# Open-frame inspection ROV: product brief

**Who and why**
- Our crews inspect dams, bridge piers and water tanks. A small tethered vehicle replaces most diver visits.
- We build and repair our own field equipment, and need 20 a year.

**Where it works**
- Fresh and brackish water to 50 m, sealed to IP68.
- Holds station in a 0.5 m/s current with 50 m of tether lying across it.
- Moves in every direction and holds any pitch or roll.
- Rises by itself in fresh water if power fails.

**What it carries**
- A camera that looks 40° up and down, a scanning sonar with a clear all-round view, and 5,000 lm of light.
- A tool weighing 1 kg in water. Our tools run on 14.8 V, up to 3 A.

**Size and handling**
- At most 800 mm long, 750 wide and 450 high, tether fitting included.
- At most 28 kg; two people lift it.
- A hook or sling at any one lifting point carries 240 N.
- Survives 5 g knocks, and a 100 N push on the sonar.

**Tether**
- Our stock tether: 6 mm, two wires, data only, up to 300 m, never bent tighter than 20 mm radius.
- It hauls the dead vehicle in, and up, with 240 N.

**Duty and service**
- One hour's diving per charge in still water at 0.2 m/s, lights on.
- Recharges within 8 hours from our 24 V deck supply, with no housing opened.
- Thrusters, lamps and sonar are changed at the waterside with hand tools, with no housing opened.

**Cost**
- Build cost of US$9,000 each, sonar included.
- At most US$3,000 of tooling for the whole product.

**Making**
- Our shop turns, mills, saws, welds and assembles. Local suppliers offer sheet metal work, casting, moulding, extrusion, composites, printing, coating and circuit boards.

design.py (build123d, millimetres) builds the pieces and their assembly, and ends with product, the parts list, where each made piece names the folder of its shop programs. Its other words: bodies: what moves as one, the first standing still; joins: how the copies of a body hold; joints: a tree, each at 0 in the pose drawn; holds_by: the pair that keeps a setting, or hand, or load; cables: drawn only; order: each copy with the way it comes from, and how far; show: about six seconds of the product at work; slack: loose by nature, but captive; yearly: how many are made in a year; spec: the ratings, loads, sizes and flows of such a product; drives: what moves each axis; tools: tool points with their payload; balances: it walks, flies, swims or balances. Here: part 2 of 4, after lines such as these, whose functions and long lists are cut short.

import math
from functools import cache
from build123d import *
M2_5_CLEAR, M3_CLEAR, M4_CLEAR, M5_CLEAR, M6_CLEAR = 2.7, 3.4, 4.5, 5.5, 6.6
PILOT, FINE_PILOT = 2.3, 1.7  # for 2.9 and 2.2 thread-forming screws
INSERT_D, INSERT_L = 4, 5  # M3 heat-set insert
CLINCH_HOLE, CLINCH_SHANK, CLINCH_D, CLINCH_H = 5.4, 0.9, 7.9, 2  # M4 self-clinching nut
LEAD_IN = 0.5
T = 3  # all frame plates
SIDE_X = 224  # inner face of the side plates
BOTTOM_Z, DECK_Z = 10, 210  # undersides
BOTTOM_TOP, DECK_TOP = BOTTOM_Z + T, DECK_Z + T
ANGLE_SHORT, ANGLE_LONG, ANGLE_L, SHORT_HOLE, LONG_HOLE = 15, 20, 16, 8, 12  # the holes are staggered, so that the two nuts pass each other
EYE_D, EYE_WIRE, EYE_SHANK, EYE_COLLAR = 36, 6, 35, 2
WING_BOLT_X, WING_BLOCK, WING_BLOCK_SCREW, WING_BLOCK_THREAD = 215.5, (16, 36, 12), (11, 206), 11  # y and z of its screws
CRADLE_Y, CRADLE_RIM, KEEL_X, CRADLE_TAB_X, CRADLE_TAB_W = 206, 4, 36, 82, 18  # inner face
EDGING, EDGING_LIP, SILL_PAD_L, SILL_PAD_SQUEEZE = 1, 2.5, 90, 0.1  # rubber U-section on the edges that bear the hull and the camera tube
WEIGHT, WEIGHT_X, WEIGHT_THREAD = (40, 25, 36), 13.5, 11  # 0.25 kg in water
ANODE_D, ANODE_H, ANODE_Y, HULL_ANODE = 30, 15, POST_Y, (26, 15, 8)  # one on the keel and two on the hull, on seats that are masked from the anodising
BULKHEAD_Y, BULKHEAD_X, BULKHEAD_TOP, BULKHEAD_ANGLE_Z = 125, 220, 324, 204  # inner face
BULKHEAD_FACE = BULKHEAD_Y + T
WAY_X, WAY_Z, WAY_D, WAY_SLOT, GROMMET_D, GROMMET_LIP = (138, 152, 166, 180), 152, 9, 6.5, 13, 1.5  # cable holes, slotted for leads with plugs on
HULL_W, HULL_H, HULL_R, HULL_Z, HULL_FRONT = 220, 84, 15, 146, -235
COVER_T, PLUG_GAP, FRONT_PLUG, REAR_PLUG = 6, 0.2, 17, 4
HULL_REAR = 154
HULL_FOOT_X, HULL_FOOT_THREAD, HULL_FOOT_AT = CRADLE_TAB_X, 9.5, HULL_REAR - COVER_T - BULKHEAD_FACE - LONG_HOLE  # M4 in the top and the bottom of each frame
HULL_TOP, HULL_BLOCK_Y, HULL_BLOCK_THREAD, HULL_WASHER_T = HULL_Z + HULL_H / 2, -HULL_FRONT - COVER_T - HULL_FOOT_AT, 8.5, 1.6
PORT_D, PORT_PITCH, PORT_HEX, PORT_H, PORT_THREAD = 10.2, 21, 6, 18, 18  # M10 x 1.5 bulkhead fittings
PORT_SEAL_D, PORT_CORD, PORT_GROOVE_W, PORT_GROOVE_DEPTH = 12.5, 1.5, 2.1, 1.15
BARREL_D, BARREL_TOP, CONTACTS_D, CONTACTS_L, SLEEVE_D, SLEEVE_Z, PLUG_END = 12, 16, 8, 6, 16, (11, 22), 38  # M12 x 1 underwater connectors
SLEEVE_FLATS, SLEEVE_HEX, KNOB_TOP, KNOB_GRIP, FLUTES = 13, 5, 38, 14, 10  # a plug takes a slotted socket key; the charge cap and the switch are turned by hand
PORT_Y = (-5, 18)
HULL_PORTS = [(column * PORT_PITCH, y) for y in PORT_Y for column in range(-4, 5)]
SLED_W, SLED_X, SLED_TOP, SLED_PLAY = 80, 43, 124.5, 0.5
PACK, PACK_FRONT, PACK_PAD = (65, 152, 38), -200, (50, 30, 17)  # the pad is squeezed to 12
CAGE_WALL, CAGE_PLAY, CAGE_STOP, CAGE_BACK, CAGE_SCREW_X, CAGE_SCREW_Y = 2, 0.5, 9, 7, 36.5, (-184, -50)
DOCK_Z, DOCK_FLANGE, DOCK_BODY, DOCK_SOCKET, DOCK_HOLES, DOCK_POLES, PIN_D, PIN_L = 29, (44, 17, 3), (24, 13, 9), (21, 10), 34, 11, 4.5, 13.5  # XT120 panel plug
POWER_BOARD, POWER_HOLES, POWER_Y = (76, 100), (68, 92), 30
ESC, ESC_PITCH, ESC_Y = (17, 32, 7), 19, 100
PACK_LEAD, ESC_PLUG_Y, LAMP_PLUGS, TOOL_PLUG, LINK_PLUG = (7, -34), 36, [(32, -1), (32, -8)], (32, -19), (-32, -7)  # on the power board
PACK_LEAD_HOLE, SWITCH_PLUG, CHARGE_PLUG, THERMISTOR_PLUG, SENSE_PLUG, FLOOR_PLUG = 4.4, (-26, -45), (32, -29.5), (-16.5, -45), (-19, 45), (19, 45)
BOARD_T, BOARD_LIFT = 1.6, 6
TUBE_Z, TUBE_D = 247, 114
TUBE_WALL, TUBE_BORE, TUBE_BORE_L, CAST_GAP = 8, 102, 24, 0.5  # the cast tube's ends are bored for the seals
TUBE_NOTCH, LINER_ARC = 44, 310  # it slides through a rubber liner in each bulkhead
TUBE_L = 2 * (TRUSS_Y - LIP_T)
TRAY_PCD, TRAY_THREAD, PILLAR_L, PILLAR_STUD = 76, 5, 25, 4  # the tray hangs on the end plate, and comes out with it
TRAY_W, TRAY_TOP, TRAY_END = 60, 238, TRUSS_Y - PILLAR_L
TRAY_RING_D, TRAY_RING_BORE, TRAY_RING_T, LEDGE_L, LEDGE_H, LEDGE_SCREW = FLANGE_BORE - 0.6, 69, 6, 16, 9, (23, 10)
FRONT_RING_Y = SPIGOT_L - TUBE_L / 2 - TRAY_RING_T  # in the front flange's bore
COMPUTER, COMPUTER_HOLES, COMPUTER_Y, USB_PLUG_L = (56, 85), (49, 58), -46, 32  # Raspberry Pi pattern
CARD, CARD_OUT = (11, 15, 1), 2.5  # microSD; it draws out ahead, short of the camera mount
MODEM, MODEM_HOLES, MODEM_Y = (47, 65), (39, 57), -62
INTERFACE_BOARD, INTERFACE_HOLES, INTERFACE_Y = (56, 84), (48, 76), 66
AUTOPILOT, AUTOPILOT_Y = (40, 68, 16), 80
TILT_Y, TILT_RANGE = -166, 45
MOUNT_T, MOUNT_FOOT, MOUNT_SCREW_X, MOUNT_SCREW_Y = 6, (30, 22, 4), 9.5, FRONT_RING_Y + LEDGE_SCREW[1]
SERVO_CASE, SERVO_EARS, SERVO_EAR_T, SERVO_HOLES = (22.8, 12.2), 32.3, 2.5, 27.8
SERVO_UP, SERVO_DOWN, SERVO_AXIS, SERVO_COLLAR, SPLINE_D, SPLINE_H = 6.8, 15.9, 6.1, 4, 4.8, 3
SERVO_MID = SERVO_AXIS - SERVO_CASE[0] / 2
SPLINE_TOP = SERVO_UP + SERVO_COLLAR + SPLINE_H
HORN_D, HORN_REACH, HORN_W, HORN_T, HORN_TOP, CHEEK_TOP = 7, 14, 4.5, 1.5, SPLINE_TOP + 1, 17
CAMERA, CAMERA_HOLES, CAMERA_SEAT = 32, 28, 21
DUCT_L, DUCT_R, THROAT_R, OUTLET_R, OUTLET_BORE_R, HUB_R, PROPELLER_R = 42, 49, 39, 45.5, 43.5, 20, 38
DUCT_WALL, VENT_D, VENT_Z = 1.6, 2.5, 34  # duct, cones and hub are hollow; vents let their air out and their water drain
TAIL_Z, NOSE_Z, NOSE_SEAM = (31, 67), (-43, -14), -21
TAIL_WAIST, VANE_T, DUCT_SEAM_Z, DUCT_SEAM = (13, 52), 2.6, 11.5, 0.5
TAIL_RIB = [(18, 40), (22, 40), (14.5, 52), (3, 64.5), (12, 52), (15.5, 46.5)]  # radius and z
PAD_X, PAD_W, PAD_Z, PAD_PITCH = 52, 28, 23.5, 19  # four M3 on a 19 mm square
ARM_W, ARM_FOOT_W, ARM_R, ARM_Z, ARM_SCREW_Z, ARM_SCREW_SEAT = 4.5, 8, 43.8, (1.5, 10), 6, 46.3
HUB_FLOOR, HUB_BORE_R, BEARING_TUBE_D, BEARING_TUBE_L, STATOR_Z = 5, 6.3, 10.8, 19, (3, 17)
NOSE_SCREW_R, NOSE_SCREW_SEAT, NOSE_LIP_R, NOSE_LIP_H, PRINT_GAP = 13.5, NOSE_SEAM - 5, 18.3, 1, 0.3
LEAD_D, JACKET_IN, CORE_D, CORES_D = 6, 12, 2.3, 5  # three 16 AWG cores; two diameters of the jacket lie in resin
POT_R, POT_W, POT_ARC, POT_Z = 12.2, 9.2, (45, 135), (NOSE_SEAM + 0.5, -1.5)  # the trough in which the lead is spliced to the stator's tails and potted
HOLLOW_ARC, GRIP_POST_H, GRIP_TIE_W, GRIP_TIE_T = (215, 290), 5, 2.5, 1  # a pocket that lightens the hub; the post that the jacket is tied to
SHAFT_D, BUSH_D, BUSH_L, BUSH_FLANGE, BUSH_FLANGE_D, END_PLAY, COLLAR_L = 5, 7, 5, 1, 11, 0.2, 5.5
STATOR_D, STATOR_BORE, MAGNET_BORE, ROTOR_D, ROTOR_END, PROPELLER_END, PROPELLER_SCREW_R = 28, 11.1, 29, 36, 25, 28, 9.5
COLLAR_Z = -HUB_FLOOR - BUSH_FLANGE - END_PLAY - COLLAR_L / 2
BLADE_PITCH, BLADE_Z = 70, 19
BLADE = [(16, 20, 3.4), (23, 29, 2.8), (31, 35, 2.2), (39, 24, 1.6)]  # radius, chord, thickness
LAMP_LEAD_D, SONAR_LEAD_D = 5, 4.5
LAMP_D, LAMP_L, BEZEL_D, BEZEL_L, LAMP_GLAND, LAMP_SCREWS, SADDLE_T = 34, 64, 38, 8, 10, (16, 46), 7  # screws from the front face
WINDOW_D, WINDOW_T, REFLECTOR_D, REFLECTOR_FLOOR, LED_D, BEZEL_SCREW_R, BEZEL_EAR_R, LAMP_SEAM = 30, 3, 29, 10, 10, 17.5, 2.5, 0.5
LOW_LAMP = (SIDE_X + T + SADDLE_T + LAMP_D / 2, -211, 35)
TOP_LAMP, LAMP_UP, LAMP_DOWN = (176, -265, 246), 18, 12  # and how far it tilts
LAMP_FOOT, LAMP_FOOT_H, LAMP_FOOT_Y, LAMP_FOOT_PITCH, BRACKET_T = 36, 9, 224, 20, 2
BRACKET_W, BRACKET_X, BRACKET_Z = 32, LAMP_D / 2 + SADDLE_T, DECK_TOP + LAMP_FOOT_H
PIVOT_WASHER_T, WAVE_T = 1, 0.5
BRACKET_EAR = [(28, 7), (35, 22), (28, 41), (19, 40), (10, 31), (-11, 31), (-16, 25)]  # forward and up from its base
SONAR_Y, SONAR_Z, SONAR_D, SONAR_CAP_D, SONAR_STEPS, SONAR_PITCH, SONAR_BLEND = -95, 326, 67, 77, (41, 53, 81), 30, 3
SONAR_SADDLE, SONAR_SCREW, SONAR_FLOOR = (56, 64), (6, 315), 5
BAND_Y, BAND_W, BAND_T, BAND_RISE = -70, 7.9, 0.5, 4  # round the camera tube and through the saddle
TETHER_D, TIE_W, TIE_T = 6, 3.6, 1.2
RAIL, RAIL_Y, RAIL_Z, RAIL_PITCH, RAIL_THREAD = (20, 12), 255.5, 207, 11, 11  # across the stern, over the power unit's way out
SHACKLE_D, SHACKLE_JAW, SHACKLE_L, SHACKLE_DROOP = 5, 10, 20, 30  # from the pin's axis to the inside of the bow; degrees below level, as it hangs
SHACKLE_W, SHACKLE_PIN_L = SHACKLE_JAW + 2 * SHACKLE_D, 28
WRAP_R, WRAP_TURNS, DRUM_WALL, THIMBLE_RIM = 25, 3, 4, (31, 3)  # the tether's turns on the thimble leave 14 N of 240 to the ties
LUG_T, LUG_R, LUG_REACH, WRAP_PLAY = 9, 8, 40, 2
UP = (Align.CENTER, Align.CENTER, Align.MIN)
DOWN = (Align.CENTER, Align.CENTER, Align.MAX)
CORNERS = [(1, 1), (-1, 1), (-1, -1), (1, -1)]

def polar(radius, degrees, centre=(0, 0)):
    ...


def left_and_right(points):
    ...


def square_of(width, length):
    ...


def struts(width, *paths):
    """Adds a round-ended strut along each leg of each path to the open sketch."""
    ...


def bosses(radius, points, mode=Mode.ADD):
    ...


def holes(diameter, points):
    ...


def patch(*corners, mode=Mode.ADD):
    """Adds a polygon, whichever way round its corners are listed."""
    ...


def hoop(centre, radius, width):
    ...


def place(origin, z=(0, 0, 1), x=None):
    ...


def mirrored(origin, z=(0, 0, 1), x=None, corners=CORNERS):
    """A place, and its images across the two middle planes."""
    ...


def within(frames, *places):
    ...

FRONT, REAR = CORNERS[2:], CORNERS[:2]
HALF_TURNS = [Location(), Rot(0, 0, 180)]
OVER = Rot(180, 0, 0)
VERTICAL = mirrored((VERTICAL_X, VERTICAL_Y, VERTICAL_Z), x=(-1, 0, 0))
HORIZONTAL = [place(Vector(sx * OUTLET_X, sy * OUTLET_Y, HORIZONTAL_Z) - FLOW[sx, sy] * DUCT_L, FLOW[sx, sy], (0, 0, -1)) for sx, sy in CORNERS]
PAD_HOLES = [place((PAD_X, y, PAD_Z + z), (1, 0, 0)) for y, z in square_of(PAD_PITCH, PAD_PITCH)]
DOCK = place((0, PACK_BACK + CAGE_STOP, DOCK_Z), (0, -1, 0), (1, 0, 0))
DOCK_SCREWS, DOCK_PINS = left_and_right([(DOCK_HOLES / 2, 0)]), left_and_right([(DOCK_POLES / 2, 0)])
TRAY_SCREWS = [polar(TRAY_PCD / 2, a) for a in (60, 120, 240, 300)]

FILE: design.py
LEDGE_SCREWS = left_and_right([(LEDGE_SCREW[0], TRAY_END - LEDGE_SCREW[1]), (LEDGE_SCREW[0], FRONT_RING_Y + LEDGE_SCREW[1])])
MOUNT_SCREWS = left_and_right([(MOUNT_SCREW_X, MOUNT_SCREW_Y)])
COMPUTER_POSTS = [(x, COMPUTER_Y - 10 + y) for x, y in square_of(*COMPUTER_HOLES)]
UNDER_POSTS = [(x, at + y) for at, pattern in ((MODEM_Y, MODEM_HOLES), (INTERFACE_Y, INTERFACE_HOLES)) for x, y in square_of(*pattern)]


def make_tray():
    with BuildPart() as tray:
        with BuildSketch():
            with Locations((0, (FRONT_RING_Y + TRAY_END - 1) / 2)):
                RectangleRounded(TRAY_W, TRAY_END - 1 - FRONT_RING_Y, 3)
            holes(M3_CLEAR, LEDGE_SCREWS + MOUNT_SCREWS)
            holes(2.5, COMPUTER_POSTS + UNDER_POSTS)  # tapped
        extrude(amount=T)
    return tray.part


def make_tray_ring():
    seat = TRAY_TOP - T - TUBE_Z
    with BuildPart() as ring:
        with BuildSketch():
            Circle(TRAY_RING_D / 2)
            holes(TRAY_RING_BORE, [(0, 0)])
            holes(M3_CLEAR, TRAY_SCREWS)
        extrude(amount=TRAY_RING_T)
        chamfer(ring.faces().sort_by(Axis.Z)[0].outer_wire().edges(), 2 * LEAD_IN)
        with BuildSketch():
            with Locations((0, seat - LEDGE_H / 2)):
                Rectangle(TRAY_RING_D, LEDGE_H)
            Circle(TRAY_RING_D / 2 - 2, mode=Mode.INTERSECT)
        extrude(amount=LEDGE_L)
        with Locations(*[place((s * x, seat, LEDGE_SCREW[1]), (0, 1, 0)) for x in (LEDGE_SCREW[0], MOUNT_SCREW_X) for s in (1, -1)]):
            Hole(PILOT / 2, LEDGE_H)
    return ring.part


def make_camera_mount():
    """In the servo's coordinates: z is the tilt axis, x points forward and y down."""
    drop, back = TUBE_Z - TRAY_TOP, TILT_Y - MOUNT_SCREW_Y
    width, length, thick = MOUNT_FOOT
    with BuildPart() as mount:
        with BuildSketch():
            patch((7, -9), (12, -4), (12, 4), (7, 9), (-22, 9), (-26, drop), (back - length / 2, drop), (back - length / 2, 4), (-30, -9))
            with Locations((SERVO_MID, 0)):
                Rectangle(SERVO_CASE[0] + 0.5, SERVO_CASE[1] + 0.5, mode=Mode.SUBTRACT)
            holes(FINE_PILOT, [(SERVO_MID + s * SERVO_HOLES / 2, 0) for s in (1, -1)])
        extrude(amount=-MOUNT_T)
        with Locations((back, drop - thick / 2, 0)):
            Box(length, thick, width)
        with Locations(*[place((back, drop - thick, s * MOUNT_SCREW_X), (0, -1, 0)) for s in (1, -1)]):
            Hole(M3_CLEAR / 2, thick)
    return mount.part


def horn(grow=0.0):
    with BuildSketch() as outline:
        Circle(HORN_D / 2 + grow)
        struts(HORN_W + 2 * grow, [(0, 0), (0, HORN_REACH - HORN_W / 2)])
    return outline.sketch


def make_camera_cradle():
    """In the servo's coordinates."""
    face, cheek = CAMERA_SEAT - 2, HORN_TOP - HORN_T
    with BuildPart() as cradle:
        with Locations((face - 1.5, 0, 0)):
            Box(3, CAMERA + 2, CAMERA + 2)
        with BuildSketch(Plane.XY.offset(cheek)):
            struts(12, [(0, 0), (0, HORN_REACH - 3)])
            patch((0, -6), (face - 1, -9), (face - 1, CAMERA / 2 + 1), (0, CAMERA / 2 + 1))
        extrude(amount=CHEEK_TOP - cheek)
        with BuildSketch(Plane.XY.offset(cheek)):  # the servo's horn lies in this pocket and turns the cradle
            add(horn(0.25))
        extrude(amount=HORN_T, mode=Mode.SUBTRACT)
        Hole(1.2)
        with Locations(*[place((CAMERA_SEAT, y, z), (1, 0, 0)) for y, z in square_of(CAMERA_HOLES, CAMERA_HOLES)]):
            Cylinder(2.6, 2, align=DOWN)
            Hole(FINE_PILOT / 2, 5)
    return cradle.part


def bare_board(size, pattern):
    with BuildPart() as board:
        with BuildSketch():
            RectangleRounded(*size, 2)
            holes(M2_5_CLEAR, square_of(*pattern))
        extrude(amount=BOARD_T)
    return board.part


def make_power_board():
    with BuildPart() as board:
        add(bare_board(POWER_BOARD, POWER_HOLES))
        with Locations(*left_and_right([PACK_LEAD])):
            Hole(PACK_LEAD_HOLE / 2)
    return board.part


def make_interface_board():
    return bare_board(INTERFACE_BOARD, INTERFACE_HOLES)


# ======== Thruster

ARM_SCREWS = [Rot(0, 0, 90 * k) * place((ARM_SCREW_SEAT, 0, ARM_SCREW_Z), (1, 0, 0)) for k in range(4)]
NOSE_SCREWS = [polar(NOSE_SCREW_R, a) for a in (175, 330)]
PROPELLER_SCREWS = left_and_right([(PROPELLER_SCREW_R, 0)])
LEAD_AT, JACKET_END = polar(POT_R, POT_ARC[0]), POT_Z[0] + JACKET_IN
GRIP_TURN = math.degrees(math.asin(LEAD_D / 2 / POT_R))
GRIP_POST = polar(POT_R, POT_ARC[0] - 2 * GRIP_TURN)  # as thick as the lead, and touching it
GRIP = place((*GRIP_POST, NOSE_SEAM - GRIP_POST_H / 2), x=Vector(LEAD_AT) - Vector(GRIP_POST)) * Pos(LEAD_D / 2, 0)
SET_SCREW = place((*polar(SHAFT_D / 2 + 3, 225), COLLAR_Z), (-1, -1, 0))


def make_duct():
    with BuildPart() as duct:
        with BuildSketch(Plane.XZ):
            with BuildLine():
                ThreePointArc((44.5, 0.4), (47.6, 1), (DUCT_R, 4))
                Polyline((DUCT_R, 4), (DUCT_R, 12))
                TangentArc((DUCT_R, 12), (OUTLET_R, DUCT_L), tangent=(0, 1))
                Line((OUTLET_R, DUCT_L), (OUTLET_BORE_R, DUCT_L))
                TangentArc((THROAT_R, 24), (OUTLET_BORE_R, DUCT_L), tangent=(0, 1))
                Line((THROAT_R, 24), (THROAT_R, 12))
                TangentArc((THROAT_R, 12), (44.5, 0.4), tangent=(0, -1))
            make_face()
            with BuildLine():
                Polyline((THROAT_R + DUCT_WALL, 26), (THROAT_R + DUCT_WALL, 12))
                TangentArc((THROAT_R + DUCT_WALL, 12), (45.6, 2), tangent=(0, -1))
                Polyline((45.6, 2), (DUCT_R - DUCT_WALL, 4), (DUCT_R - DUCT_WALL, 12))
                TangentArc((DUCT_R - DUCT_WALL, 12), (45.2, 35), tangent=(0, 1))
                Polyline((45.2, 35), (42.6, 35), (THROAT_R + DUCT_WALL, 26))
            make_face(mode=Mode.SUBTRACT)
            with BuildLine():  # tail cone
                hollow = (TAIL_WAIST[0] - DUCT_WALL, TAIL_WAIST[1] - DUCT_WALL / 2)
                TangentArc((HUB_R, TAIL_Z[0]), TAIL_WAIST, tangent=(0, 1))
                Polyline(TAIL_WAIST, (2, TAIL_Z[1]), (0, TAIL_Z[1]), (0, TAIL_Z[1] - DUCT_WALL), hollow)
                TangentArc((HUB_R - DUCT_WALL, TAIL_Z[0]), hollow, tangent=(0, 1))
                Line((HUB_R - DUCT_WALL, TAIL_Z[0]), (HUB_R, TAIL_Z[0]))
            make_face()
            with Locations((DUCT_R, DUCT_SEAM_Z)):  # the seam behind the inlet's rim
                Rectangle(2 * DUCT_SEAM, 2 * DUCT_SEAM, mode=Mode.SUBTRACT)
        revolve(axis=Axis.Z)
        for k in range(4):  # vanes, which run on as ribs up the tail cone
            with BuildSketch(Plane(Rot(0, 0, 45 + 90 * k) * place((18.5, 0, DUCT_L - 5.5), (1, 0, 0), (0, 0, 1)))):
                SlotOverall(9, VANE_T)
            extrude(amount=25.2)
            with BuildSketch(Plane(Rot(0, 0, 45 + 90 * k) * Plane.XZ.location)):
                patch(*TAIL_RIB)
            extrude(amount=VANE_T / 4, both=True)
        with BuildSketch(Plane.YZ.offset(PAD_X)):
            with Locations((0, PAD_Z)):
                RectangleRounded(PAD_W, PAD_W, 4.5)
        extrude(amount=OUTLET_BORE_R - PAD_X)
        with Locations(*PAD_HOLES):
            Hole(INSERT_D / 2, INSERT_L + 1.5)
        with Locations(*ARM_SCREWS):
            Cylinder(4.3, ARM_SCREW_SEAT - ARM_R, align=DOWN)
            Cylinder(4.3, 1.5, align=UP)
        with PolarLocations(ARM_R + 0.2, 4):
            with Locations((0, 0, ARM_Z[1])):
                Box(10, ARM_FOOT_W + 0.6, 12, align=(Align.MAX, Align.CENTER, Align.MAX), mode=Mode.SUBTRACT)
        with Locations(*ARM_SCREWS):
            Hole(1.6, 3)
            Cylinder(3, 4, align=UP, mode=Mode.SUBTRACT)
        with Locations(*[Rot(0, 0, 90 * k) * place((THROAT_R, 0, VENT_Z), (-1, 0, 0)) for k in range(4)], Pos(0, 0, TAIL_Z[1])):
            Hole(VENT_D / 2, 4.5)  # at the top of the wall's hollow, and of the tail cone's
    return duct.part


def hub_section():
    """Half of the section through hub and nose."""
    tip, shoulder = NOSE_Z
    with BuildSketch() as section:
        with BuildLine():
            Polyline((HUB_R, shoulder), (HUB_R, 0), (0, 0), (0, tip))
            Spline((0, tip), (13.5, tip + 9), (HUB_R, shoulder), tangents=[(1, 0), (0, 1)])
        make_face()
    return section.sketch


def trough(start, end):
    with BuildSketch() as outline:
        with BuildLine(mode=Mode.PRIVATE) as middle:
            CenterArc((0, 0), POT_R, start, end - start)
        SlotArc(middle.wire(), POT_W)
    return outline.sketch


def make_motor_base():
    """The trough opens toward the nose, so the tails are spliced and potted with the motor on."""
    with BuildPart() as base:
        for k in range(4):
            with BuildSketch(Plane(Rot(0, 0, 90 * k) * Plane.XZ.location)):
                patch((HUB_R - 2, -12.5), (39, ARM_Z[0]), (39, ARM_Z[1] - 1), (36, ARM_Z[1] - 1), (24, -1), (HUB_R - 2, -1))
            extrude(amount=ARM_W / 2, both=True)
        with PolarLocations(ARM_R, 4):
            with Locations((0, 0, ARM_Z[0])):
                Box(6.5, ARM_FOOT_W, ARM_Z[1] - ARM_Z[0], align=(Align.MAX, Align.CENTER, Align.MIN))
        with BuildSketch(Plane.XZ):
            spigot, step = NOSE_LIP_R - PRINT_GAP, NOSE_SEAM + NOSE_LIP_H + PRINT_GAP
            patch((BUSH_D / 2, 0), (BUSH_D / 2, -HUB_FLOOR), (HUB_BORE_R, -HUB_FLOOR), (HUB_BORE_R, NOSE_SEAM), (spigot, NOSE_SEAM), (spigot, step), (HUB_R, step), (HUB_R, 0))
            add(hub_section(), mode=Mode.INTERSECT)
            patch((BUSH_D / 2, 0), (7, 0), (7, STATOR_Z[0]), (BEARING_TUBE_D / 2, STATOR_Z[0]), (BEARING_TUBE_D / 2, BEARING_TUBE_L - LEAD_IN), (BEARING_TUBE_D / 2 - LEAD_IN, BEARING_TUBE_L), (BUSH_D / 2, BEARING_TUBE_L))
        revolve(axis=Axis.Z)
        chamfer(base.edges().filter_by(GeomType.CIRCLE).filter_by(lambda e: abs(e.radius - BUSH_D / 2) < 0.01), 0.3)
        with Locations(*[Pos(x, y, NOSE_SEAM) * OVER for x, y in NOSE_SCREWS]):
            Hole(PILOT / 2, 10)
        with Locations(*ARM_SCREWS):
            Hole(PILOT / 2, 10.5)
        with BuildSketch(Plane.XY.offset(NOSE_SEAM)):
            add([trough(*POT_ARC), trough(*HOLLOW_ARC)])
        extrude(amount=POT_Z[1] - NOSE_SEAM, mode=Mode.SUBTRACT)
        with Locations(LEAD_AT):
            Hole(CORES_D / 2, HUB_FLOOR)  # for the tails; the stator's glue stops it
        with Locations(polar(POT_R, HOLLOW_ARC[1])):
            Hole(VENT_D / 2, HUB_FLOOR)
        with Locations((*GRIP_POST, NOSE_SEAM)):
            Cylinder(LEAD_D / 2, GRIP_POST_H, align=DOWN)
        with Locations(SET_SCREW):
            Cylinder(1.9, HUB_R, align=UP, mode=Mode.SUBTRACT)  # lets the key in, and water through
    return base.part


def make_lead_potting():
    """Epoxy, poured round the jacket's end and the three sleeved splices. These lie side by side along the trough; the cores are drawn straight through"""
    with BuildPart() as potting:
        with BuildSketch(Plane.XY.offset(POT_Z[0])):
            add(trough(*POT_ARC))
        extrude(amount=POT_Z[1] - POT_Z[0])
        with Locations(Pos(*LEAD_AT, POT_Z[0]) * OVER):
            CounterBoreHole(CORES_D / 2, LEAD_D / 2, JACKET_IN)
    return potting.part


def lead_tie_outline(grow=0.0):
    with BuildSketch() as outline:
        SlotCenterToCenter(LEAD_D, LEAD_D + 2 * (GRIP_TIE_T + grow))
        with Locations((0, LEAD_D / 2 + 2)):
            Rectangle(4.5 + 2 * grow, 4 + 2 * grow)  # its head
    return outline.sketch


def make_lead_tie():
    """Grips the jacket against the base's post; the nose shuts it in, so no pull reaches the resin."""
    with BuildPart() as tie:
        with BuildSketch():
            add(lead_tie_outline())
            SlotCenterToCenter(LEAD_D, LEAD_D, mode=Mode.SUBTRACT)
        extrude(amount=GRIP_TIE_W / 2, both=True)
    return tie.part


def make_nose_cone():
    tip, lip = NOSE_Z[0], NOSE_SEAM + NOSE_LIP_H
    with BuildPart() as nose:
        with BuildSketch(Plane.XZ):
            patch((0, tip), (HUB_R, tip), (HUB_R, lip), (NOSE_LIP_R, lip), (NOSE_LIP_R, NOSE_SEAM), (HUB_BORE_R, NOSE_SEAM), (HUB_BORE_R, NOSE_SEAM - 10), (0, NOSE_SEAM - 15))
            add(hub_section(), mode=Mode.INTERSECT)
        revolve(axis=Axis.Z)
        with Locations(*[Pos(x, y, NOSE_SCREW_SEAT) * OVER for x, y in NOSE_SCREWS]):
            Hole(1.6, 6)
            Cylinder(3.1, 20, align=UP, mode=Mode.SUBTRACT)
        Hole(VENT_D / 2)
        with BuildSketch():  # open at the side, so that it goes on over a lead that has its plug
            struts(LEAD_D + 2 * PRINT_GAP, [LEAD_AT, polar(2 * HUB_R, POT_ARC[0])])
        extrude(amount=tip, mode=Mode.SUBTRACT)
        with BuildSketch(Plane(GRIP)):
            add(lead_tie_outline(PRINT_GAP))
        extrude(amount=GRIP_POST_H / 2 + PRINT_GAP, both=True, mode=Mode.SUBTRACT)
    return nose.part


def make_propeller(hand=1):
    """Three blades of 70 mm pitch; hand is 1 for a right-hand screw and -1 for its mirror image."""
    with BuildPart() as blade:
        for radius, chord, thick in BLADE:
            with BuildSketch(Plane.YZ.offset(radius)):
                with Locations((0, BLADE_Z)):
                    Ellipse(chord / 2, thick / 2, rotation=hand * math.degrees(math.atan2(BLADE_PITCH, 2 * math.pi * radius)))
        loft()
        Cylinder(PROPELLER_R, 2 * DUCT_L, rotation=(0, 0, 180), mode=Mode.INTERSECT)
    with BuildPart() as propeller:
        with Locations((0, 0, 1)):
            Cylinder(HUB_R, PROPELLER_END - 1, align=UP, rotation=(0, 0, 60))
        with PolarLocations(0, 3):
            add(blade.part)
        Cylinder(ROTOR_D / 2 + 0.15, ROTOR_END, align=UP, rotation=(0, 0, 60), mode=Mode.SUBTRACT)
        chamfer(propeller.faces().sort_by(Axis.Z)[0].inner_wires()[0].edges(), LEAD_IN)
        with Locations(*PROPELLER_SCREWS):
            Hole(M3_CLEAR / 2)
    return propeller.part


def make_propeller_right():
    return make_propeller(1)


def make_propeller_left():
    return make_propeller(-1)


def make_thruster_stator():
    low, high = STATOR_Z
    with BuildPart() as stator:
        with BuildSketch(Plane.XY.offset(low)):
            add(hoop((0, 0), STATOR_D / 2 - 0.7, 1.4))
            with PolarLocations(STATOR_D / 2, 9, start_angle=20):
                Rectangle(4, 1.8, mode=Mode.SUBTRACT)
            Circle(7.5)
            with PolarLocations(10, 9):
                Rectangle(6, 2.5)
            holes(STATOR_BORE, [(0, 0)])
        extrude(amount=high - low)
        with PolarLocations(9.9, 9):  # nine potted coils
            with Locations((0, 0, (low + high) / 2)):
                Box(4.2, 5.2, high - low + 3)
    return stator.part


def make_thruster_rotor():
    shoulder, end = BEARING_TUBE_L + BUSH_FLANGE + END_PLAY, COLLAR_Z - COLLAR_L / 2 - 0.9
    with BuildPart() as rotor:
        with BuildSketch(Plane.XZ):
            shaft = SHAFT_D / 2 - 0.025
            patch((0, end), (shaft - LEAD_IN, end), (shaft, end + LEAD_IN), (shaft, shoulder), (16.5, shoulder), (16.5, 1.5), (ROTOR_D / 2, 1.5), (ROTOR_D / 2, ROTOR_END - LEAD_IN), (ROTOR_D / 2 - LEAD_IN, ROTOR_END), (0, ROTOR_END))
        revolve(axis=Axis.Z)
        with PolarLocations(MAGNET_BORE / 2, 12):  # magnets
            with Locations((0, 0, STATOR_Z[0])):
                Box(2.4, 6, STATOR_Z[1] - STATOR_Z[0], align=(Align.MIN, Align.CENTER, Align.MIN))
        with Locations(*PROPELLER_SCREWS):
            Hole(1.5)
    return rotor.part


def make_bush():
    with BuildPart() as bush:
        Cylinder(BUSH_D / 2, BUSH_L - BUSH_FLANGE, align=DOWN)
        chamfer(bush.edges().group_by(Axis.Z)[0], 0.3)
        Cylinder(BUSH_FLANGE_D / 2, BUSH_FLANGE, align=UP)
        Hole(SHAFT_D / 2)
    return bush.part


def make_collar():
    with BuildPart() as collar:
        Cylinder(5.5, COLLAR_L)
        Hole(SHAFT_D / 2)
        with Locations(Pos(0, 0, -COLLAR_Z) * SET_SCREW):
            Hole(1.5, 4)
    return collar.part


# ======== Lamps: z along the beam from the front face, the screws toward +x


def make_lamp_body():
    with BuildPart() as body:
        with BuildSketch(Plane.XZ):
            r, rim = LAMP_D / 2, BEZEL_D / 2
            patch((REFLECTOR_D / 2, -WINDOW_T), (WINDOW_D / 2, -WINDOW_T), (WINDOW_D / 2, 0), (rim - 0.5, 0), (rim, -0.5), (rim, -BEZEL_L), (r, -BEZEL_L - 1), (r, 3 - LAMP_L), (r - 3, -LAMP_L),
                  (6, -LAMP_L), (6, -LAMP_L - LAMP_GLAND), (LAMP_LEAD_D / 2, -LAMP_L - LAMP_GLAND), (LAMP_LEAD_D / 2, -LAMP_L), (0, -LAMP_L), (0, -REFLECTOR_FLOOR), (REFLECTOR_D / 2, -REFLECTOR_FLOOR))
            with Locations((rim, -WINDOW_T), (r, BEZEL_L - LAMP_L)):  # the seams of the bezel and of the back cap
                Rectangle(2 * LAMP_SEAM, LAMP_SEAM, mode=Mode.SUBTRACT)
        revolve(axis=Axis.Z)
        with PolarLocations(BEZEL_SCREW_R, 4, start_angle=45):  # the bezel's ears and screws, drawn in one with the body
            Cylinder(BEZEL_EAR_R, BEZEL_L, align=DOWN)
            Cylinder(1.9, 1.6, align=UP)
        with Locations(*[place((LAMP_D / 2, 0, -s), (1, 0, 0)) for s in LAMP_SCREWS]):
            Hole(1.5, 8)
    return body.part


def make_lamp_reflector():
    with BuildPart() as reflector:
        with BuildSketch(Plane.XZ):
            patch((REFLECTOR_D / 2, -WINDOW_T), (11.5, -WINDOW_T), (LED_D / 2, -WINDOW_T - 3), (LED_D / 2, -REFLECTOR_FLOOR), (REFLECTOR_D / 2, -REFLECTOR_FLOOR))
        revolve(axis=Axis.Z)
    return reflector.part


def make_lamp_led():
    with BuildPart() as led:
        with Locations((0, 0, -REFLECTOR_FLOOR)):
            Cylinder(LED_D / 2, REFLECTOR_FLOOR - WINDOW_T - 0.5, align=UP)
        fillet(led.edges().group_by(Axis.Z)[-1], 2)
    return led.part


def make_lamp_window():
    with BuildPart() as window:
        Cylinder(WINDOW_D / 2, WINDOW_T, align=DOWN)
    return window.part


def make_lamp_saddle():
    with BuildPart() as saddle:
        with BuildSketch(Plane.YZ.offset(BRACKET_X)):
            with Locations((0, -sum(LAMP_SCREWS) / 2)):
                RectangleRounded(14, LAMP_SCREWS[1] - LAMP_SCREWS[0] + 12, 5)
            holes(M3_CLEAR, [(0, -s) for s in LAMP_SCREWS])
        extrude(amount=-SADDLE_T - 3)
        Cylinder(LAMP_D / 2, 2 * LAMP_L, rotation=(0, 0, 180), mode=Mode.SUBTRACT)
    return saddle.part


FOOT_SCREWS = left_and_right([(LAMP_FOOT_PITCH / 2, 0)])


def make_lamp_foot():
    with BuildPart() as foot:
        with BuildSketch():
            RectangleRounded(LAMP_FOOT, LAMP_FOOT, 3)
        extrude(amount=4)
        Cylinder(LAMP_FOOT / 2 - 1, LAMP_FOOT_H, align=UP)
        with Locations(*FOOT_SCREWS):
            Hole(M3_CLEAR / 2)
    return foot.part


def bracket_base():
    with BuildSketch() as base:
        Circle(BRACKET_W / 2)
        Rectangle(BRACKET_X - BRACKET_T, BRACKET_W, align=(Align.MIN, Align.CENTER))
        holes(M3_CLEAR, FOOT_SCREWS)
    return base.sketch


def bracket_ear():
    """x forward and y up from the base's underside; the lamp tilts about the rear screw."""
    pivot, root = (-TOP_LAMP[1] - LAMP_FOOT_Y - LAMP_SCREWS[1], TOP_LAMP[2] - BRACKET_Z), 2 * BRACKET_T
    with BuildSketch() as ear:
        patch((-BRACKET_W / 2, root), (BRACKET_W / 2, root), (BRACKET_W / 2, BRACKET_EAR[0][1]), *BRACKET_EAR)
        fillet(ear.vertices().filter_by(lambda v: v.Y > 10 or v.X > 20), 3)
        holes(M3_CLEAR, [pivot])
        with BuildLine(mode=Mode.PRIVATE) as swing:
            CenterArc(pivot, LAMP_SCREWS[1] - LAMP_SCREWS[0], -LAMP_DOWN, LAMP_DOWN + LAMP_UP)
        SlotArc(swing.wire(), M3_CLEAR, mode=Mode.SUBTRACT)
        with Locations((pivot[0] + 13, 14)):
            SlotOverall(16, 5, mode=Mode.SUBTRACT)
    return ear.sketch


def make_lamp_bracket_left():
    """x outward and y forward."""
    with BuildPart() as bracket:
        extrude(bracket_base(), amount=BRACKET_T)
        with BuildSketch(Plane.XZ):
            with Locations((BRACKET_X - BRACKET_T, 2 * BRACKET_T)):
                add(hoop((0, 0), 1.5 * BRACKET_T, BRACKET_T))
                Rectangle(10, 10, align=(Align.MIN, Align.MAX), mode=Mode.INTERSECT)
        extrude(amount=BRACKET_W / 2, both=True)
        with BuildSketch(Plane.YZ.offset(BRACKET_X)):
            add(bracket_ear())
        extrude(amount=BRACKET_T)
    return bracket.part


def make_lamp_bracket_right():
    return mirror(make_lamp_bracket_left(), Plane.XZ)

# ======== Sonar and tether

SONAR_SCREWS = square_of(SONAR_PITCH, SONAR_PITCH)
SONAR_GLAND = place((*polar(SONAR_D / 2 + 6, 125), 13), (*polar(1, 125), 0))


def band_loop(thick):
    """The band's way round the camera tube, seen from the bow with the tube's axis at the origin."""
    with BuildSketch() as loop:
        with Locations((0, BAND_RISE / 2)):
            SlotCenterToCenter(BAND_RISE, TUBE_D + 2 * thick, rotation=90)
            SlotCenterToCenter(BAND_RISE, TUBE_D, rotation=90, mode=Mode.SUBTRACT)
    return loop.sketch


def make_sonar_band():
    with BuildPart() as band:
        extrude(band_loop(BAND_T), amount=BAND_W / 2, both=True)
        with Locations(Location(polar(TUBE_D / 2, 45, (0, BAND_RISE)), 45)):
            Box(4, 10, BAND_W + 2, align=(Align.MIN, Align.CENTER, Align.CENTER))  # its lock
    return band.part


def make_sonar_saddle():
    front = -BULKHEAD_Y - SONAR_Y
    with BuildPart() as saddle:
        with BuildSketch():
            with Locations((0, front + SONAR_SADDLE[1] / 2)):
                RectangleRounded(*SONAR_SADDLE, 8)
        extrude(amount=-30)
        with Locations(place((0, 0, TUBE_Z - SONAR_Z), (0, 1, 0))):
            Cylinder(TUBE_D / 2 + CAST_GAP, 2 * SONAR_D, mode=Mode.SUBTRACT)
            with Locations((0, 0, front)):  # clear of the liner's lip
                Cylinder(TUBE_D / 2 + EDGING + EDGING_LIP + CAST_GAP, 2 * (EDGING + CAST_GAP), mode=Mode.SUBTRACT)
        with BuildSketch(Plane(place((0, BAND_Y - SONAR_Y, TUBE_Z - SONAR_Z), (0, -1, 0), (1, 0, 0)))):
            add(band_loop(BAND_T + 2))
        extrude(amount=BAND_W / 2 + 0.6, both=True, mode=Mode.SUBTRACT)
        with Locations(*[Pos(x, y, -SONAR_FLOOR) * OVER for x, y in SONAR_SCREWS]):
            Hole(M3_CLEAR / 2, SONAR_FLOOR)
            Cylinder(3.2, 30, align=UP, mode=Mode.SUBTRACT)
        with Locations(*[place((s * SONAR_SCREW[0], front, SONAR_SCREW[1] - SONAR_Z), (0, -1, 0)) for s in (1, -1)]):
            Hole(INSERT_D / 2, INSERT_L + 1.5)
    return saddle.part


def make_sonar_housing():
    with BuildPart() as housing:
        Cylinder(SONAR_D / 2, SONAR_STEPS[0], align=UP)
        fillet(housing.edges().group_by(Axis.Z)[0], SONAR_BLEND)
        with Locations(SONAR_GLAND):
            Cylinder(5.5, 8, align=DOWN)
            Hole(2.5, 10)
        with Locations((0, 0, 8)):
            Cylinder(SONAR_D / 2 - 3, SONAR_STEPS[0], align=UP, mode=Mode.SUBTRACT)
        with Locations(*[Pos(x, y) * OVER for x, y in SONAR_SCREWS]):
            Hole(1.5, 6.5)
    return housing.part


def make_sonar_ring():
    low, high, _ = SONAR_STEPS
    with BuildPart() as ring:
        with BuildSketch(Plane.XZ):
            patch((2.55, low), (SONAR_D / 2 + 0.5, low), (SONAR_D / 2 + 0.5, low + 5), (SONAR_CAP_D / 2 - 1.5, high - 4), (SONAR_CAP_D / 2 - 1.5, high), (7, high), (7, low + 4), (2.55, low + 4))
        revolve(axis=Axis.Z)
    return ring.part


def make_sonar_cap():
    _, low, top = SONAR_STEPS
    with BuildPart() as cap:
        with BuildSketch(Plane.XZ) as section:
            with BuildLine():
                r = SONAR_CAP_D / 2
                ThreePointArc((r, low), (r - 0.4, low + 12), (r - 2, top))
                Polyline((r - 2, top), (0, top), (0, top - 3), (r - 6, top - 3), (r - 3, low), (r, low))
            make_face()
            fillet(section.vertices().group_by(Axis.Y)[-1].sort_by(Axis.X)[-1], 2 * SONAR_BLEND)
            fillet(section.vertices().sort_by(Axis.X)[-1], SONAR_BLEND / 2)
        revolve(axis=Axis.Z)
    return cap.part


def make_sonar_motor():
    with BuildPart() as motor:
        with Locations((0, 0, SONAR_STEPS[0])):
            Box(35, 35, 22, align=DOWN)
        chamfer(motor.edges().filter_by(Axis.Z), 4)
        with Locations((0, 0, SONAR_STEPS[0] - 11)):
            Cylinder(9.3, 14, mode=Mode.SUBTRACT)
        Hole(2.53)
    return motor.part


def make_sonar_head():
    """Encoder magnet, the stepper's rotor, slip ring and transducer on one shaft."""
    low, high, top = SONAR_STEPS
    with BuildPart() as head:
        with BuildSketch(Plane.XZ):
            patch((0, 14), (2.5, 14), (2.5, low - 17.9), (9, low - 17.9), (9, low - 4.1), (2.5, low - 4.1), (2.5, low + 4.5), (6, low + 4.5), (6, high + 3), (0, high + 3))
        revolve(axis=Axis.Z)
        with Locations((0, 0, high + 3)):
            Box(54, 14, top - high - 9, align=UP)
    return head.part


def make_sonar_board():
    with BuildPart() as board:
        with Locations((0, 0, 8)):
            Cylinder(26, BOARD_T, align=UP)
            Box(6, 6, 4, align=UP)
            with GridLocations(30, 20, 2, 2):
                Box(10, 10, 4, align=UP)
    return board.part


DRUM, WRAP_START = Pos(LUG_REACH, WRAP_R), LUG_T / 2 + WRAP_PLAY + TETHER_D / 2  # in the thimble: the shackle's pin along z, the tether leaving along x
TIES = [DRUM * Rot(0, 0, -90 - turn) * Pos(WRAP_R - DRUM_WALL / 2, 0, WRAP_START + TETHER_D * ((WRAP_TURNS - 1) / 2 + turn / 360)) for turn in (45, 180, 315)]


def make_cable_tie(grow=0.0):
    """Round the tether's turns, and through the thimble's drum."""
    thick, wide = DRUM_WALL + TETHER_D, WRAP_TURNS * TETHER_D
    with BuildPart() as tie:
        with BuildSketch(Plane.XZ):
            RectangleRounded(thick + 2 * (TIE_T + grow), wide + 2 * (TIE_T + grow), 2.8 + TIE_T + grow)
            RectangleRounded(thick, wide, 2.8, mode=Mode.SUBTRACT)
        extrude(amount=TIE_W / 2 + grow, both=True)
        if not grow:
            with Locations((-thick / 2 - 0.5, 0, 0)):
                Box(4.6, 6.2, 6.4, align=(Align.MAX, Align.CENTER, Align.CENTER))
    return tie.part


def make_thimble():
    """Swings on a shackle whose pin lies on the line by which the tether leaves the drum, so the tether runs straight whichever way it is hauled."""
    tunnel, (rim, rim_t), drum_r = make_cable_tie(0.4), THIMBLE_RIM, WRAP_R - TETHER_D / 2
    end = WRAP_START + (WRAP_TURNS + 0.5) * TETHER_D + WRAP_PLAY
    with BuildPart() as thimble:
        with BuildSketch():
            bosses(rim, [DRUM])
            Circle(LUG_R)
            toward, spread = math.degrees(math.atan2(WRAP_R, LUG_REACH)), math.degrees(math.acos((LUG_R - rim) / DRUM.position.length))
            patch(polar(LUG_R, toward + spread), polar(LUG_R, toward - spread), *[polar(rim, toward + s * spread, (LUG_REACH, WRAP_R)) for s in (-1, 1)])
        extrude(amount=LUG_T / 2, both=True)
        Hole(M5_CLEAR / 2)
        with Locations(DRUM):
            Cylinder(drum_r, end, align=UP)
            with Locations((0, 0, end)):
                Cylinder(rim, rim_t, align=UP)
            Hole(drum_r - DRUM_WALL)
        fillet(thimble.edges().filter_by(GeomType.CIRCLE).filter_by(lambda edge: edge.radius > rim - 1 and edge.center().Z > end - 1), 1)
        with Locations(*TIES):
            add(tunnel, mode=Mode.SUBTRACT)
    return thimble.part


# ======== Bought units


def blocks(z, *rows):
    """Adds components, each (x, y, width, length, height), to the open part."""
    for x, y, *size in rows:
        with Locations((x, y, z)):
            Box(*size, align=UP)


def make_computer():
    with BuildPart() as computer:
        with BuildSketch():
            RectangleRounded(*COMPUTER, 3)
            holes(M2_5_CLEAR, [(x, y - COMPUTER_Y) for x, y in COMPUTER_POSTS])
        extrude(amount=BOARD_T)
        blocks(BOARD_T, (-18, 32, 16, 21, 13.5), (1, 34, 13, 17, 16), (19, 34, 13, 17, 16), (-24.5, -10, 5, 50, 8.5), (-2, -13, 15, 15, 2.4), (-2, 4, 14, 10, 1.2), (24, -31, 7.5, 8, 3.2), (24, -16, 7.5, 7, 3), (24, -3, 7.5, 7, 3))
        blocks(-CARD[2], (0, (CARD[1] - COMPUTER[1]) / 2 - CARD_OUT, *CARD))
    return computer.part


def make_modem():
    with BuildPart() as modem:
        add(bare_board(MODEM, MODEM_HOLES))
        blocks(BOARD_T, (0, 22, 16, 21, 13.5), (0, -27, 20, 9, 10), (0, -5, 30, 26, 6))
    return modem.part


def make_autopilot():
    with BuildPart() as autopilot:
        Box(*AUTOPILOT, align=UP)
        fillet(autopilot.edges().filter_by(Axis.Z), 5)
        with Locations((0, 0, AUTOPILOT[2])):
            with GridLocations(18, 14, 2, 4):
                Box(12, 4.5, 4, align=DOWN, mode=Mode.SUBTRACT)  # sockets
    return autopilot.part


def make_speed_controller():
    with BuildPart() as controller:
        Box(*ESC, align=UP)
        fillet(controller.edges().filter_by(Axis.Y).group_by(Axis.Z)[-1], 2.5)
    return controller.part


def dock_socket(grow=0.0):
    """The keyed outline of the pack's socket."""
    with BuildSketch() as outline:
        Rectangle(DOCK_SOCKET[0] + 2 * grow, DOCK_SOCKET[1] + 2 * grow)
        chamfer(outline.vertices().group_by(Axis.X)[0], 2.5)
    return outline.sketch


def make_battery():
    with BuildPart() as battery:
        with Locations((0, PACK_FRONT + PACK[1] / 2, CAGE_WALL)):
            Box(*PACK, align=UP)
        fillet(battery.edges(), 3)
        with Locations((0, PACK_FRONT + 1, PACK[2] - 0.5)):  # its webbing pull tab, drawn short
            Box(20, 8, 1.5, align=(Align.CENTER, Align.MAX, Align.CENTER))
        with BuildSketch(Plane(DOCK).offset(CAGE_STOP)):
            add(dock_socket())
        extrude(amount=-CAGE_STOP - 4.5)
        chamfer(battery.edges().group_by(Axis.Y)[-1], LEAD_IN)
        with BuildSketch(Plane(DOCK)):
            bosses(PIN_D / 2, DOCK_PINS)
        extrude(amount=5, both=True, mode=Mode.SUBTRACT)
    return battery.part


def make_dock_plug():
    with BuildPart() as plug:
        with BuildSketch():
            RectangleRounded(*DOCK_FLANGE[:2], 3)
            holes(3.2, DOCK_SCREWS)
        extrude(amount=DOCK_FLANGE[2])
        Box(*DOCK_BODY, align=DOWN)
        with BuildSketch(Plane.XY.offset(DOCK_FLANGE[2])):
            add(dock_socket(0.1))
        extrude(amount=-8, mode=Mode.SUBTRACT)
        with Locations(*DOCK_PINS):
            Hole(PIN_D / 2)
    return plug.part


def make_dock_pin():
    with BuildPart() as pin:
        Cylinder(PIN_D / 2, PIN_L, align=DOWN)
        Cylinder(PIN_D / 2, 2, align=UP)
        chamfer(pin.edges().group_by(Axis.Z)[-1], LEAD_IN)
    return pin.part


def make_foam_pad():
    with BuildPart() as pad:
        Box(*PACK_PAD, align=DOWN)
    return pad.part


def make_leak_probe():
    with BuildPart() as probe:
        Box(12, 5, 3, align=UP)
    return probe.part


def make_grommet():
    with BuildPart() as grommet:
        with Locations((0, 0, T / 2)):
            Cylinder(GROMMET_D / 2, T + 2 * GROMMET_LIP)
        fillet(grommet.edges().filter_by(GeomType.CIRCLE), 1)
        extrude(hoop((0, 0), WAY_D / 2 + 2, 4), amount=T, mode=Mode.SUBTRACT)
        Hole(LEAD_D / 2 + 0.1)
    return grommet.part


def edging_section():
    """The U-section on a plate's edge: x into the plate from that edge, y across it."""
    with BuildSketch() as section:
        with Locations((-EDGING, -EDGING)):
            Rectangle(EDGING + EDGING_LIP, T + 2 * EDGING, align=Align.MIN)
        fillet(section.vertices().group_by(Axis.X)[0], EDGING)
        Rectangle(EDGING_LIP, T, align=Align.MIN, mode=Mode.SUBTRACT)
    return section.sketch


def make_tube_liner():
    with BuildPart() as liner:
        with BuildSketch(Plane(Rot(0, 0, 90 - LINER_ARC / 2) * Plane.XZ.location)):
            with Locations((TUBE_D / 2 + EDGING, 0)):
                add(edging_section())
        revolve(axis=Axis.Z, revolution_arc=LINER_ARC)
    return liner.part


def make_sill_pad():
    with BuildPart() as pad:
        with BuildSketch(Plane((0, 0, 0), x_dir=(0, -1, 0), z_dir=(-1, 0, 0))):
            add(edging_section())
        extrude(amount=SILL_PAD_L / 2, both=True)
    return pad.part


def make_servo_case():
    with BuildPart() as case:
        blocks(-SERVO_DOWN, (SERVO_MID, 0, *SERVO_CASE, SERVO_UP + SERVO_DOWN))
        blocks(0, (SERVO_MID, 0, SERVO_EARS, SERVO_CASE[1], SERVO_EAR_T))
        with Locations((0, 0, SERVO_UP)):
            Cylinder(5.8, SERVO_COLLAR, align=UP)
            with Locations((-6.6, 0)):
                Cylinder(2.8, SERVO_COLLAR, align=UP)
        with Locations((0, 0, SERVO_UP + SERVO_COLLAR)):
            Hole(SPLINE_D / 2 + 0.05, 6)
        with Locations(*[(SERVO_MID + s * SERVO_HOLES / 2, 0) for s in (1, -1)]):
            Hole(1.2)
    return case.part


def make_servo_output():  # the splined shaft and the horn that is sold on it, drawn in one
    with BuildPart() as output:
        with BuildSketch(Plane.XY.offset(HORN_TOP)):
            add(horn())
        extrude(amount=-HORN_T)
        with Locations((0, 0, SPLINE_TOP)):
            Cylinder(SPLINE_D / 2, SPLINE_H + 6, align=DOWN)
            Cylinder(HORN_D / 2, SPLINE_H - 0.5, align=DOWN)
            Hole(1, 5)
            Cylinder(1.1, HORN_T, align=UP, mode=Mode.SUBTRACT)
    return output.part


def make_camera():
    with BuildPart() as camera:
        with BuildSketch():
            RectangleRounded(CAMERA, CAMERA, 1)
            holes(2.4, square_of(CAMERA_HOLES, CAMERA_HOLES))
        extrude(amount=BOARD_T)
        blocks(BOARD_T, (0, 0, 16, 16, 5))
        Cylinder(6, 15, align=UP)
        with Locations((0, 0, 15)):
            Cylinder(7.5, 5, align=UP)
        with Locations((0, 0, 20)):
            CounterSinkHole(3, 6, 2, 120)
    return camera.part


def make_bulkhead_fitting(cap=BARREL_D, high=PORT_H):
    """An M10 x 1.5 fitting with an O-ring under its hexagon: a plug, valve, switch or sensor."""
    with BuildPart() as fitting:
        extrude(hexagon(16), amount=PORT_HEX)
        Cylinder(5, PORT_THREAD, align=DOWN)
        Cylinder(cap / 2, high, align=UP)
        extrude(hoop((0, 0), PORT_SEAL_D / 2, PORT_GROOVE_W), amount=PORT_GROOVE_DEPTH, mode=Mode.SUBTRACT)
    return fitting.part


def flutes(diameter):
    """Cuts a finger grip round the top of the open part."""
    with Locations((0, 0, KNOB_TOP)):
        with PolarLocations(diameter / 2 + 0.7, FLUTES, start_angle=180 / FLUTES):
            Cylinder(1.5, KNOB_GRIP, align=DOWN, mode=Mode.SUBTRACT)


def make_main_switch():
    with BuildPart() as switch:
        add(make_bulkhead_fitting(SLEEVE_D - 1, KNOB_TOP))
        flutes(SLEEVE_D - 1)
    return switch.part


def contacts(grow=0.0):
    """The keyed insert of an underwater connector; its pins and its own seals aren't drawn"""
    with BuildSketch() as insert:
        Circle(CONTACTS_D / 2 + grow)
        with Locations((0, CONTACTS_D / 2)):
            Rectangle(2 - 2 * grow, 2 - 2 * grow, mode=Mode.SUBTRACT)
    return insert.sketch


def make_socket():
    with BuildPart() as socket:
        add(make_bulkhead_fitting(high=BARREL_TOP))
        with BuildSketch(Plane.XY.offset(BARREL_TOP)):
            add(contacts(0.1))
        extrude(amount=-CONTACTS_L - LEAD_IN, mode=Mode.SUBTRACT)
    return socket.part


def locking_sleeve(top):
    with BuildPart() as sleeve:
        with BuildSketch(Plane.XZ):
            patch((BARREL_D / 2, SLEEVE_Z[0]), (SLEEVE_D / 2, SLEEVE_Z[0]), (SLEEVE_D / 2, top), (0, top), (0, BARREL_TOP), (BARREL_D / 2, BARREL_TOP))
        revolve(axis=Axis.Z)
        with BuildSketch(Plane.XY.offset(BARREL_TOP)):
            add(contacts())
        extrude(amount=-CONTACTS_L)
    return sleeve.part


def make_plug(lead):
    """Moulded on a lead of that diameter, and drawn in one with its locking sleeve"""
    high = SLEEVE_Z[1]
    with BuildPart() as plug:
        add(locking_sleeve(high - SLEEVE_HEX))
        with BuildSketch(Plane.XY.offset(high)):
            add(hexagon(SLEEVE_FLATS))
        extrude(amount=-SLEEVE_HEX)
        with BuildSketch(Plane.XZ):
            patch((lead / 2, high), (BARREL_D / 2, high), (lead / 2 + 1, PLUG_END), (lead / 2, PLUG_END))
        revolve(axis=Axis.Z)
    return plug.part


def make_charge_cap():
    with BuildPart() as cap:
        add(locking_sleeve(KNOB_TOP))
        chamfer(cap.edges().group_by(Axis.Z)[-1], 2 * LEAD_IN)
        flutes(SLEEVE_D)
    return cap.part


def make_tool_cap():
    """Low, to leave the hand room at the charge cap above it; it takes the plugs' key."""
    high = SLEEVE_Z[1]
    with BuildPart() as cap:
        add(locking_sleeve(high - SLEEVE_HEX))
        with BuildSketch(Plane.XY.offset(high)):
            add(hexagon(SLEEVE_FLATS))
        extrude(amount=-SLEEVE_HEX)
    return cap.part


def make_anode():
    with BuildPart() as anode:
        Cone(ANODE_D / 2, ANODE_D / 2 - 2, ANODE_H, align=UP)
        with Locations(OVER):
            Hole(2.5, WEIGHT_THREAD)
    return anode.part


def make_hull_anode():
    with BuildPart() as anode:
        Box(*HULL_ANODE, align=UP)
        chamfer(anode.edges().group_by(Axis.Z)[-1], 1.5)
        Hole(M4_CLEAR / 2)
    return anode.part


def make_eye_bolt():
    with BuildPart() as eye:
        Cylinder(3, EYE_SHANK, align=DOWN)
        Cylinder(6, EYE_COLLAR + 1, align=UP)
        with Locations((0, 0, EYE_COLLAR + EYE_D / 2)):
            Torus((EYE_D - EYE_WIRE) / 2, EYE_WIRE / 2, rotation=(90, 0, 0))
    return eye.part


def make_shackle():
    """Its pin lies along z, and its bow toward -x."""
    side, bow = (SHACKLE_JAW + SHACKLE_D) / 2, SHACKLE_JAW / 2 - SHACKLE_L
    with BuildPart() as shackle:
        with BuildLine(Plane.XZ):
            Line((0, side), (bow, side))
            ThreePointArc((bow, side), (bow - side, 0), (bow, -side))
            Line((bow, -side), (0, -side))
        with BuildSketch(Plane.YZ):
            bosses(SHACKLE_D / 2 - 0.05, [(0, side)])
        sweep()
        with Locations((0, 0, side), (0, 0, -side)):
            Cylinder(SHACKLE_D, SHACKLE_D)
        Hole(SHACKLE_D / 2 + 0.1)
    return shackle.part


def make_shackle_pin():
    with BuildPart() as pin:
        extrude(hexagon(8), amount=3.5)
        Cylinder(SHACKLE_D / 2, SHACKLE_PIN_L, align=DOWN)
        chamfer(pin.edges().group_by(Axis.Z)[0], LEAD_IN)
    return pin.part


# ======== Standard parts

HEADS = {"ISO7380": {2.5: (4.7, 1.4), 3: (5.7, 1.65), 4: (7.6, 2.2), 5: (9.5, 2.75), 6: (10.5, 3.3)}, "ISO4762": {2: (3.8, 2), 3: (5.5, 3)}, "TAPPING": {2.2: (4.2, 1.8), 2.9: (5.5, 2.4)}}
KEYS = {2: 1.5, 2.2: 1.5, 2.5: 1.5, 2.9: 2, 3: 2, 4: 2.5, 5: 3, 6: 4}
NUTS = {"ISO10511 M3": (3, 5.5, 2.4, 4), "ISO10511 M4": (4, 7, 3.2, 5), "ISO7040 M5": (5, 8, 4.7, 6.2), "ISO7040 M6": (6, 10, 5.2, 7), "ISO4035 M10": (10, 16, 5, 5)}
COARSE = {2: 0.4, 2.5: 0.45, 3: 0.5, 4: 0.7, 5: 0.8, 6: 1, 10: 1.5}


def drill_depth(size, thread):
    """How deep a blind hole is drilled for that length of thread."""
    return thread + 3 * COARSE[size]


def tapped(size, thread):
    """Cuts a blind tapped hole at each open location of the open part."""
    Hole(size / 2, thread)
    Hole((size - COARSE[size]) / 2, drill_depth(size, thread))


def hexagon(flats):
    with BuildSketch() as outline:
        RegularPolygon(flats / 2, 6, major_radius=False)
    return outline.sketch


@cache
def make_screw(name):
    kind, size = name.split()
    d, length = map(float, size.lstrip("M").split("x"))
    across, high = HEADS[kind][d]
    with BuildPart() as screw:
        with BuildSketch(Plane.XZ):
            with BuildLine():
                shoulder = (across / 2, high * (0.9 if kind == "ISO4762" else 0.2))
                crown = (across * (0.45 if kind == "ISO4762" else 0.26), high)
                Polyline(crown, (0, high), (0, -length), (0.38 * d, -length), (d / 2, 0.12 * d - length), (d / 2, 0), (across / 2, 0), shoulder)
                SagittaArc(shoulder, crown, -0.12 * math.dist(shoulder, crown))
            make_face()
        revolve(axis=Axis.Z)
        with BuildSketch(Plane.XY.offset(high)):
            add(hexagon(KEYS[d]))
        extrude(amount=-0.6 * high, mode=Mode.SUBTRACT)
    return screw.part


@cache
def make_nut(name):
    d, flats, metal, high = NUTS[name]
    with BuildPart() as nut:
        extrude(hexagon(flats), amount=metal)
        Cylinder(0.47 * flats, high, align=UP)
        Hole(d / 2)
    return nut.part


def make_clinch_nut():
    with BuildPart() as nut:
        Cylinder(CLINCH_D / 2, CLINCH_H, align=UP)
        Cylinder(CLINCH_HOLE / 2, CLINCH_SHANK, align=DOWN)
        Hole(2)
    return nut.part


def make_sleeve(outside, bore, length, align=UP):
    """A washer, spacer or insert."""
    with BuildPart() as sleeve:
        Cylinder(outside / 2, length, align=align)
        Hole(bore / 2)
    return sleeve.part


def make_set_screw():
    with BuildPart() as screw:
        Cylinder(1.5, 3, align=DOWN)
        chamfer(screw.edges().group_by(Axis.Z)[0], 0.35)
        extrude(hexagon(1.5), amount=-1.2, mode=Mode.SUBTRACT)
    return screw.part


def make_standoff(length):
    with BuildPart() as standoff:
        extrude(hexagon(5.5), amount=length)
        with Locations(OVER, Pos(0, 0, length)):
            Hole(1.5, 8)
    return standoff.part


def make_tray_pillar():
    with BuildPart() as pillar:
        extrude(hexagon(5.5), amount=PILLAR_L)
        Cylinder(1.5, PILLAR_STUD, align=DOWN)
        with Locations((0, 0, PILLAR_L)):
            Hole(1.5, 8)
    return pillar.part


def make_board_post():
    with BuildPart() as post:
        extrude(hexagon(5), amount=BOARD_LIFT)
        Cylinder(1.25, 6, align=DOWN)
        with Locations((0, 0, BOARD_LIFT)):
            Hole(1.25, 4.5)
    return post.part


def make_o_ring(bore, cord):
    with BuildPart() as ring:
        Torus((bore + cord) / 2, cord / 2)
    return ring.part


# ======== Where every copy lies


def across(y):
    """A plate standing across the vehicle with its inner face at y: in front, and behind."""
    return within(HALF_TURNS, place((0, -y, 0), (0, -1, 0), (1, 0, 0)))


def on(frames, points, z=0, turn=Location()):
    return within(frames, *[Pos(x, y, z) * turn for x, y in points])


def angles(heel, first, second, corners=CORNERS):
    """Angles with their heel there, and their first and second legs those ways."""
    flip = lambda v, sx, sy: Vector(sx * v[0], sy * v[1], v[2])
    return [place(flip(heel, *s), flip(first, *s).cross(flip(second, *s)), flip(first, *s)) for s in corners]


UNDER, OUT = (0, 0, -1), (1, 0, 0)
THRUSTERS = VERTICAL + HORIZONTAL
CLOCKING = [0 if sx == sy else -90 for sx, sy in CORNERS] + [90 if sx == sy else 180 for sx, sy in CORNERS]  # turns each motor's lead toward the hull
MOTORS = [duct * Rot(0, 0, turn) for duct, turn in zip(THRUSTERS, CLOCKING)]
HULL_ENDS = [place((0, HULL_FRONT + COVER_T, HULL_Z), (0, -1, 0), OUT), place((0, HULL_REAR - COVER_T, HULL_Z), (0, 1, 0), (-1, 0, 0))]
TUBE_ENDS = within(across(TUBE_L / 2), Pos(0, TUBE_Z))
SLEDS = [Pos(s * SLED_X, 0, SLED_TOP) for s in (1, -1)]
TRAY, TRAY_UNDER = [Pos(0, 0, TRAY_TOP)], [Pos(0, 0, TRAY_TOP - T)]
TRAY_RINGS = [place((0, TRAY_END, TUBE_Z), (0, -1, 0), OUT), place((0, FRONT_RING_Y, TUBE_Z), (0, 1, 0), (-1, 0, 0))]
SERVO = [place((0, TILT_Y, TUBE_Z), OUT, (0, -1, 0))]
CAMERA_FACE = within(SERVO, place((CAMERA_SEAT, 0, 0), OUT, (0, 0, -1)))
SONAR = [Pos(0, SONAR_Y, SONAR_Z)]
LOW_LAMPS = mirrored(LOW_LAMP, (0, -1, 0), (-1, 0, 0), REAR)
TOP_LAMPS = mirrored(TOP_LAMP, (0, -1, 0), OUT, REAR)
LAMPS = LOW_LAMPS + TOP_LAMPS
TILT_SEATS = within(TOP_LAMPS, *[place((BRACKET_X + BRACKET_T + washer, 0, -s), OUT) for washer, s in zip((0, PIVOT_WASHER_T), LAMP_SCREWS)])
LAMP_FEET = [Pos(s * TOP_LAMP[0], -LAMP_FOOT_Y, DECK_TOP) for s in (1, -1)]
STERN_EYE = place((0, RAIL_Y + RAIL[0] / 2, RAIL_Z), (0, 1, 0), (0, 0, 1))
EYE_CROWN = place((STERN_EYE * Pos(0, 0, EYE_COLLAR + EYE_D / 2)).position, (-1, 0, 0), (0, *polar(1, -SHACKLE_DROOP))) * Pos((EYE_D - EYE_WIRE) / 2, 0)  # where the shackle hangs
THIMBLE = [EYE_CROWN * Pos(SHACKLE_L - EYE_WIRE / 2, 0)]
HULL_BLOCKS = [Pos(s * HULL_FOOT_X, -HULL_BLOCK_Y, HULL_TOP) for s in (1, -1)]
HULL_ANODES = [Pos(s * HULL_FOOT_X, BULKHEAD_FACE + LONG_HOLE, HULL_TOP) for s in (1, -1)]
WING_BOLTS = within(HALF_TURNS, Pos(WING_BOLT_X, 0))
ANGLES = (
    angles((SIDE_X, BULKHEAD_Y, BULKHEAD_ANGLE_Z), (-1, 0, 0), (0, -1, 0))  # bulkheads to side plates
    + angles((KEEL_X, CRADLE_Y, BOTTOM_TOP), (0, -1, 0), (0, 0, 1))  # cradles to keel
    + angles((CRADLE_TAB_X, CRADLE_Y + T, DECK_Z), UNDER, (0, 1, 0), REAR)  # rear cradle to deck
    + angles((HULL_FOOT_X, BULKHEAD_FACE, HULL_Z - HULL_H / 2), UNDER, (0, 1, 0), REAR)  # rear bulkhead to hull
)
FRAME_ANGLES = ANGLES[:-2]  # with a nut in each leg
LOW, HIGH = (HULL_Z + y for y in PORT_Y)
hull_ports = lambda *places: [place((column * PORT_PITCH, HULL_REAR, z), (0, 1, 0), (-1, 0, 0)) for column, z in places]
MOTOR_PORTS, LAMP_PORTS = [(1, HIGH), (2, HIGH), (2, LOW), (3, LOW)], [(3, HIGH), (1, LOW)]  # column and row, on each side
SWITCH, POWER_OUT, CHARGE, VALVE, SIGNAL_IN, TOOL_OUT = [(column, z) for z in (HIGH, LOW) for column in (-4, 0, 4)]  # switch and charge cap stand at the free corners, over low fittings
HULL_FITTINGS = on(HULL_ENDS[1:], HULL_PORTS, COVER_T)
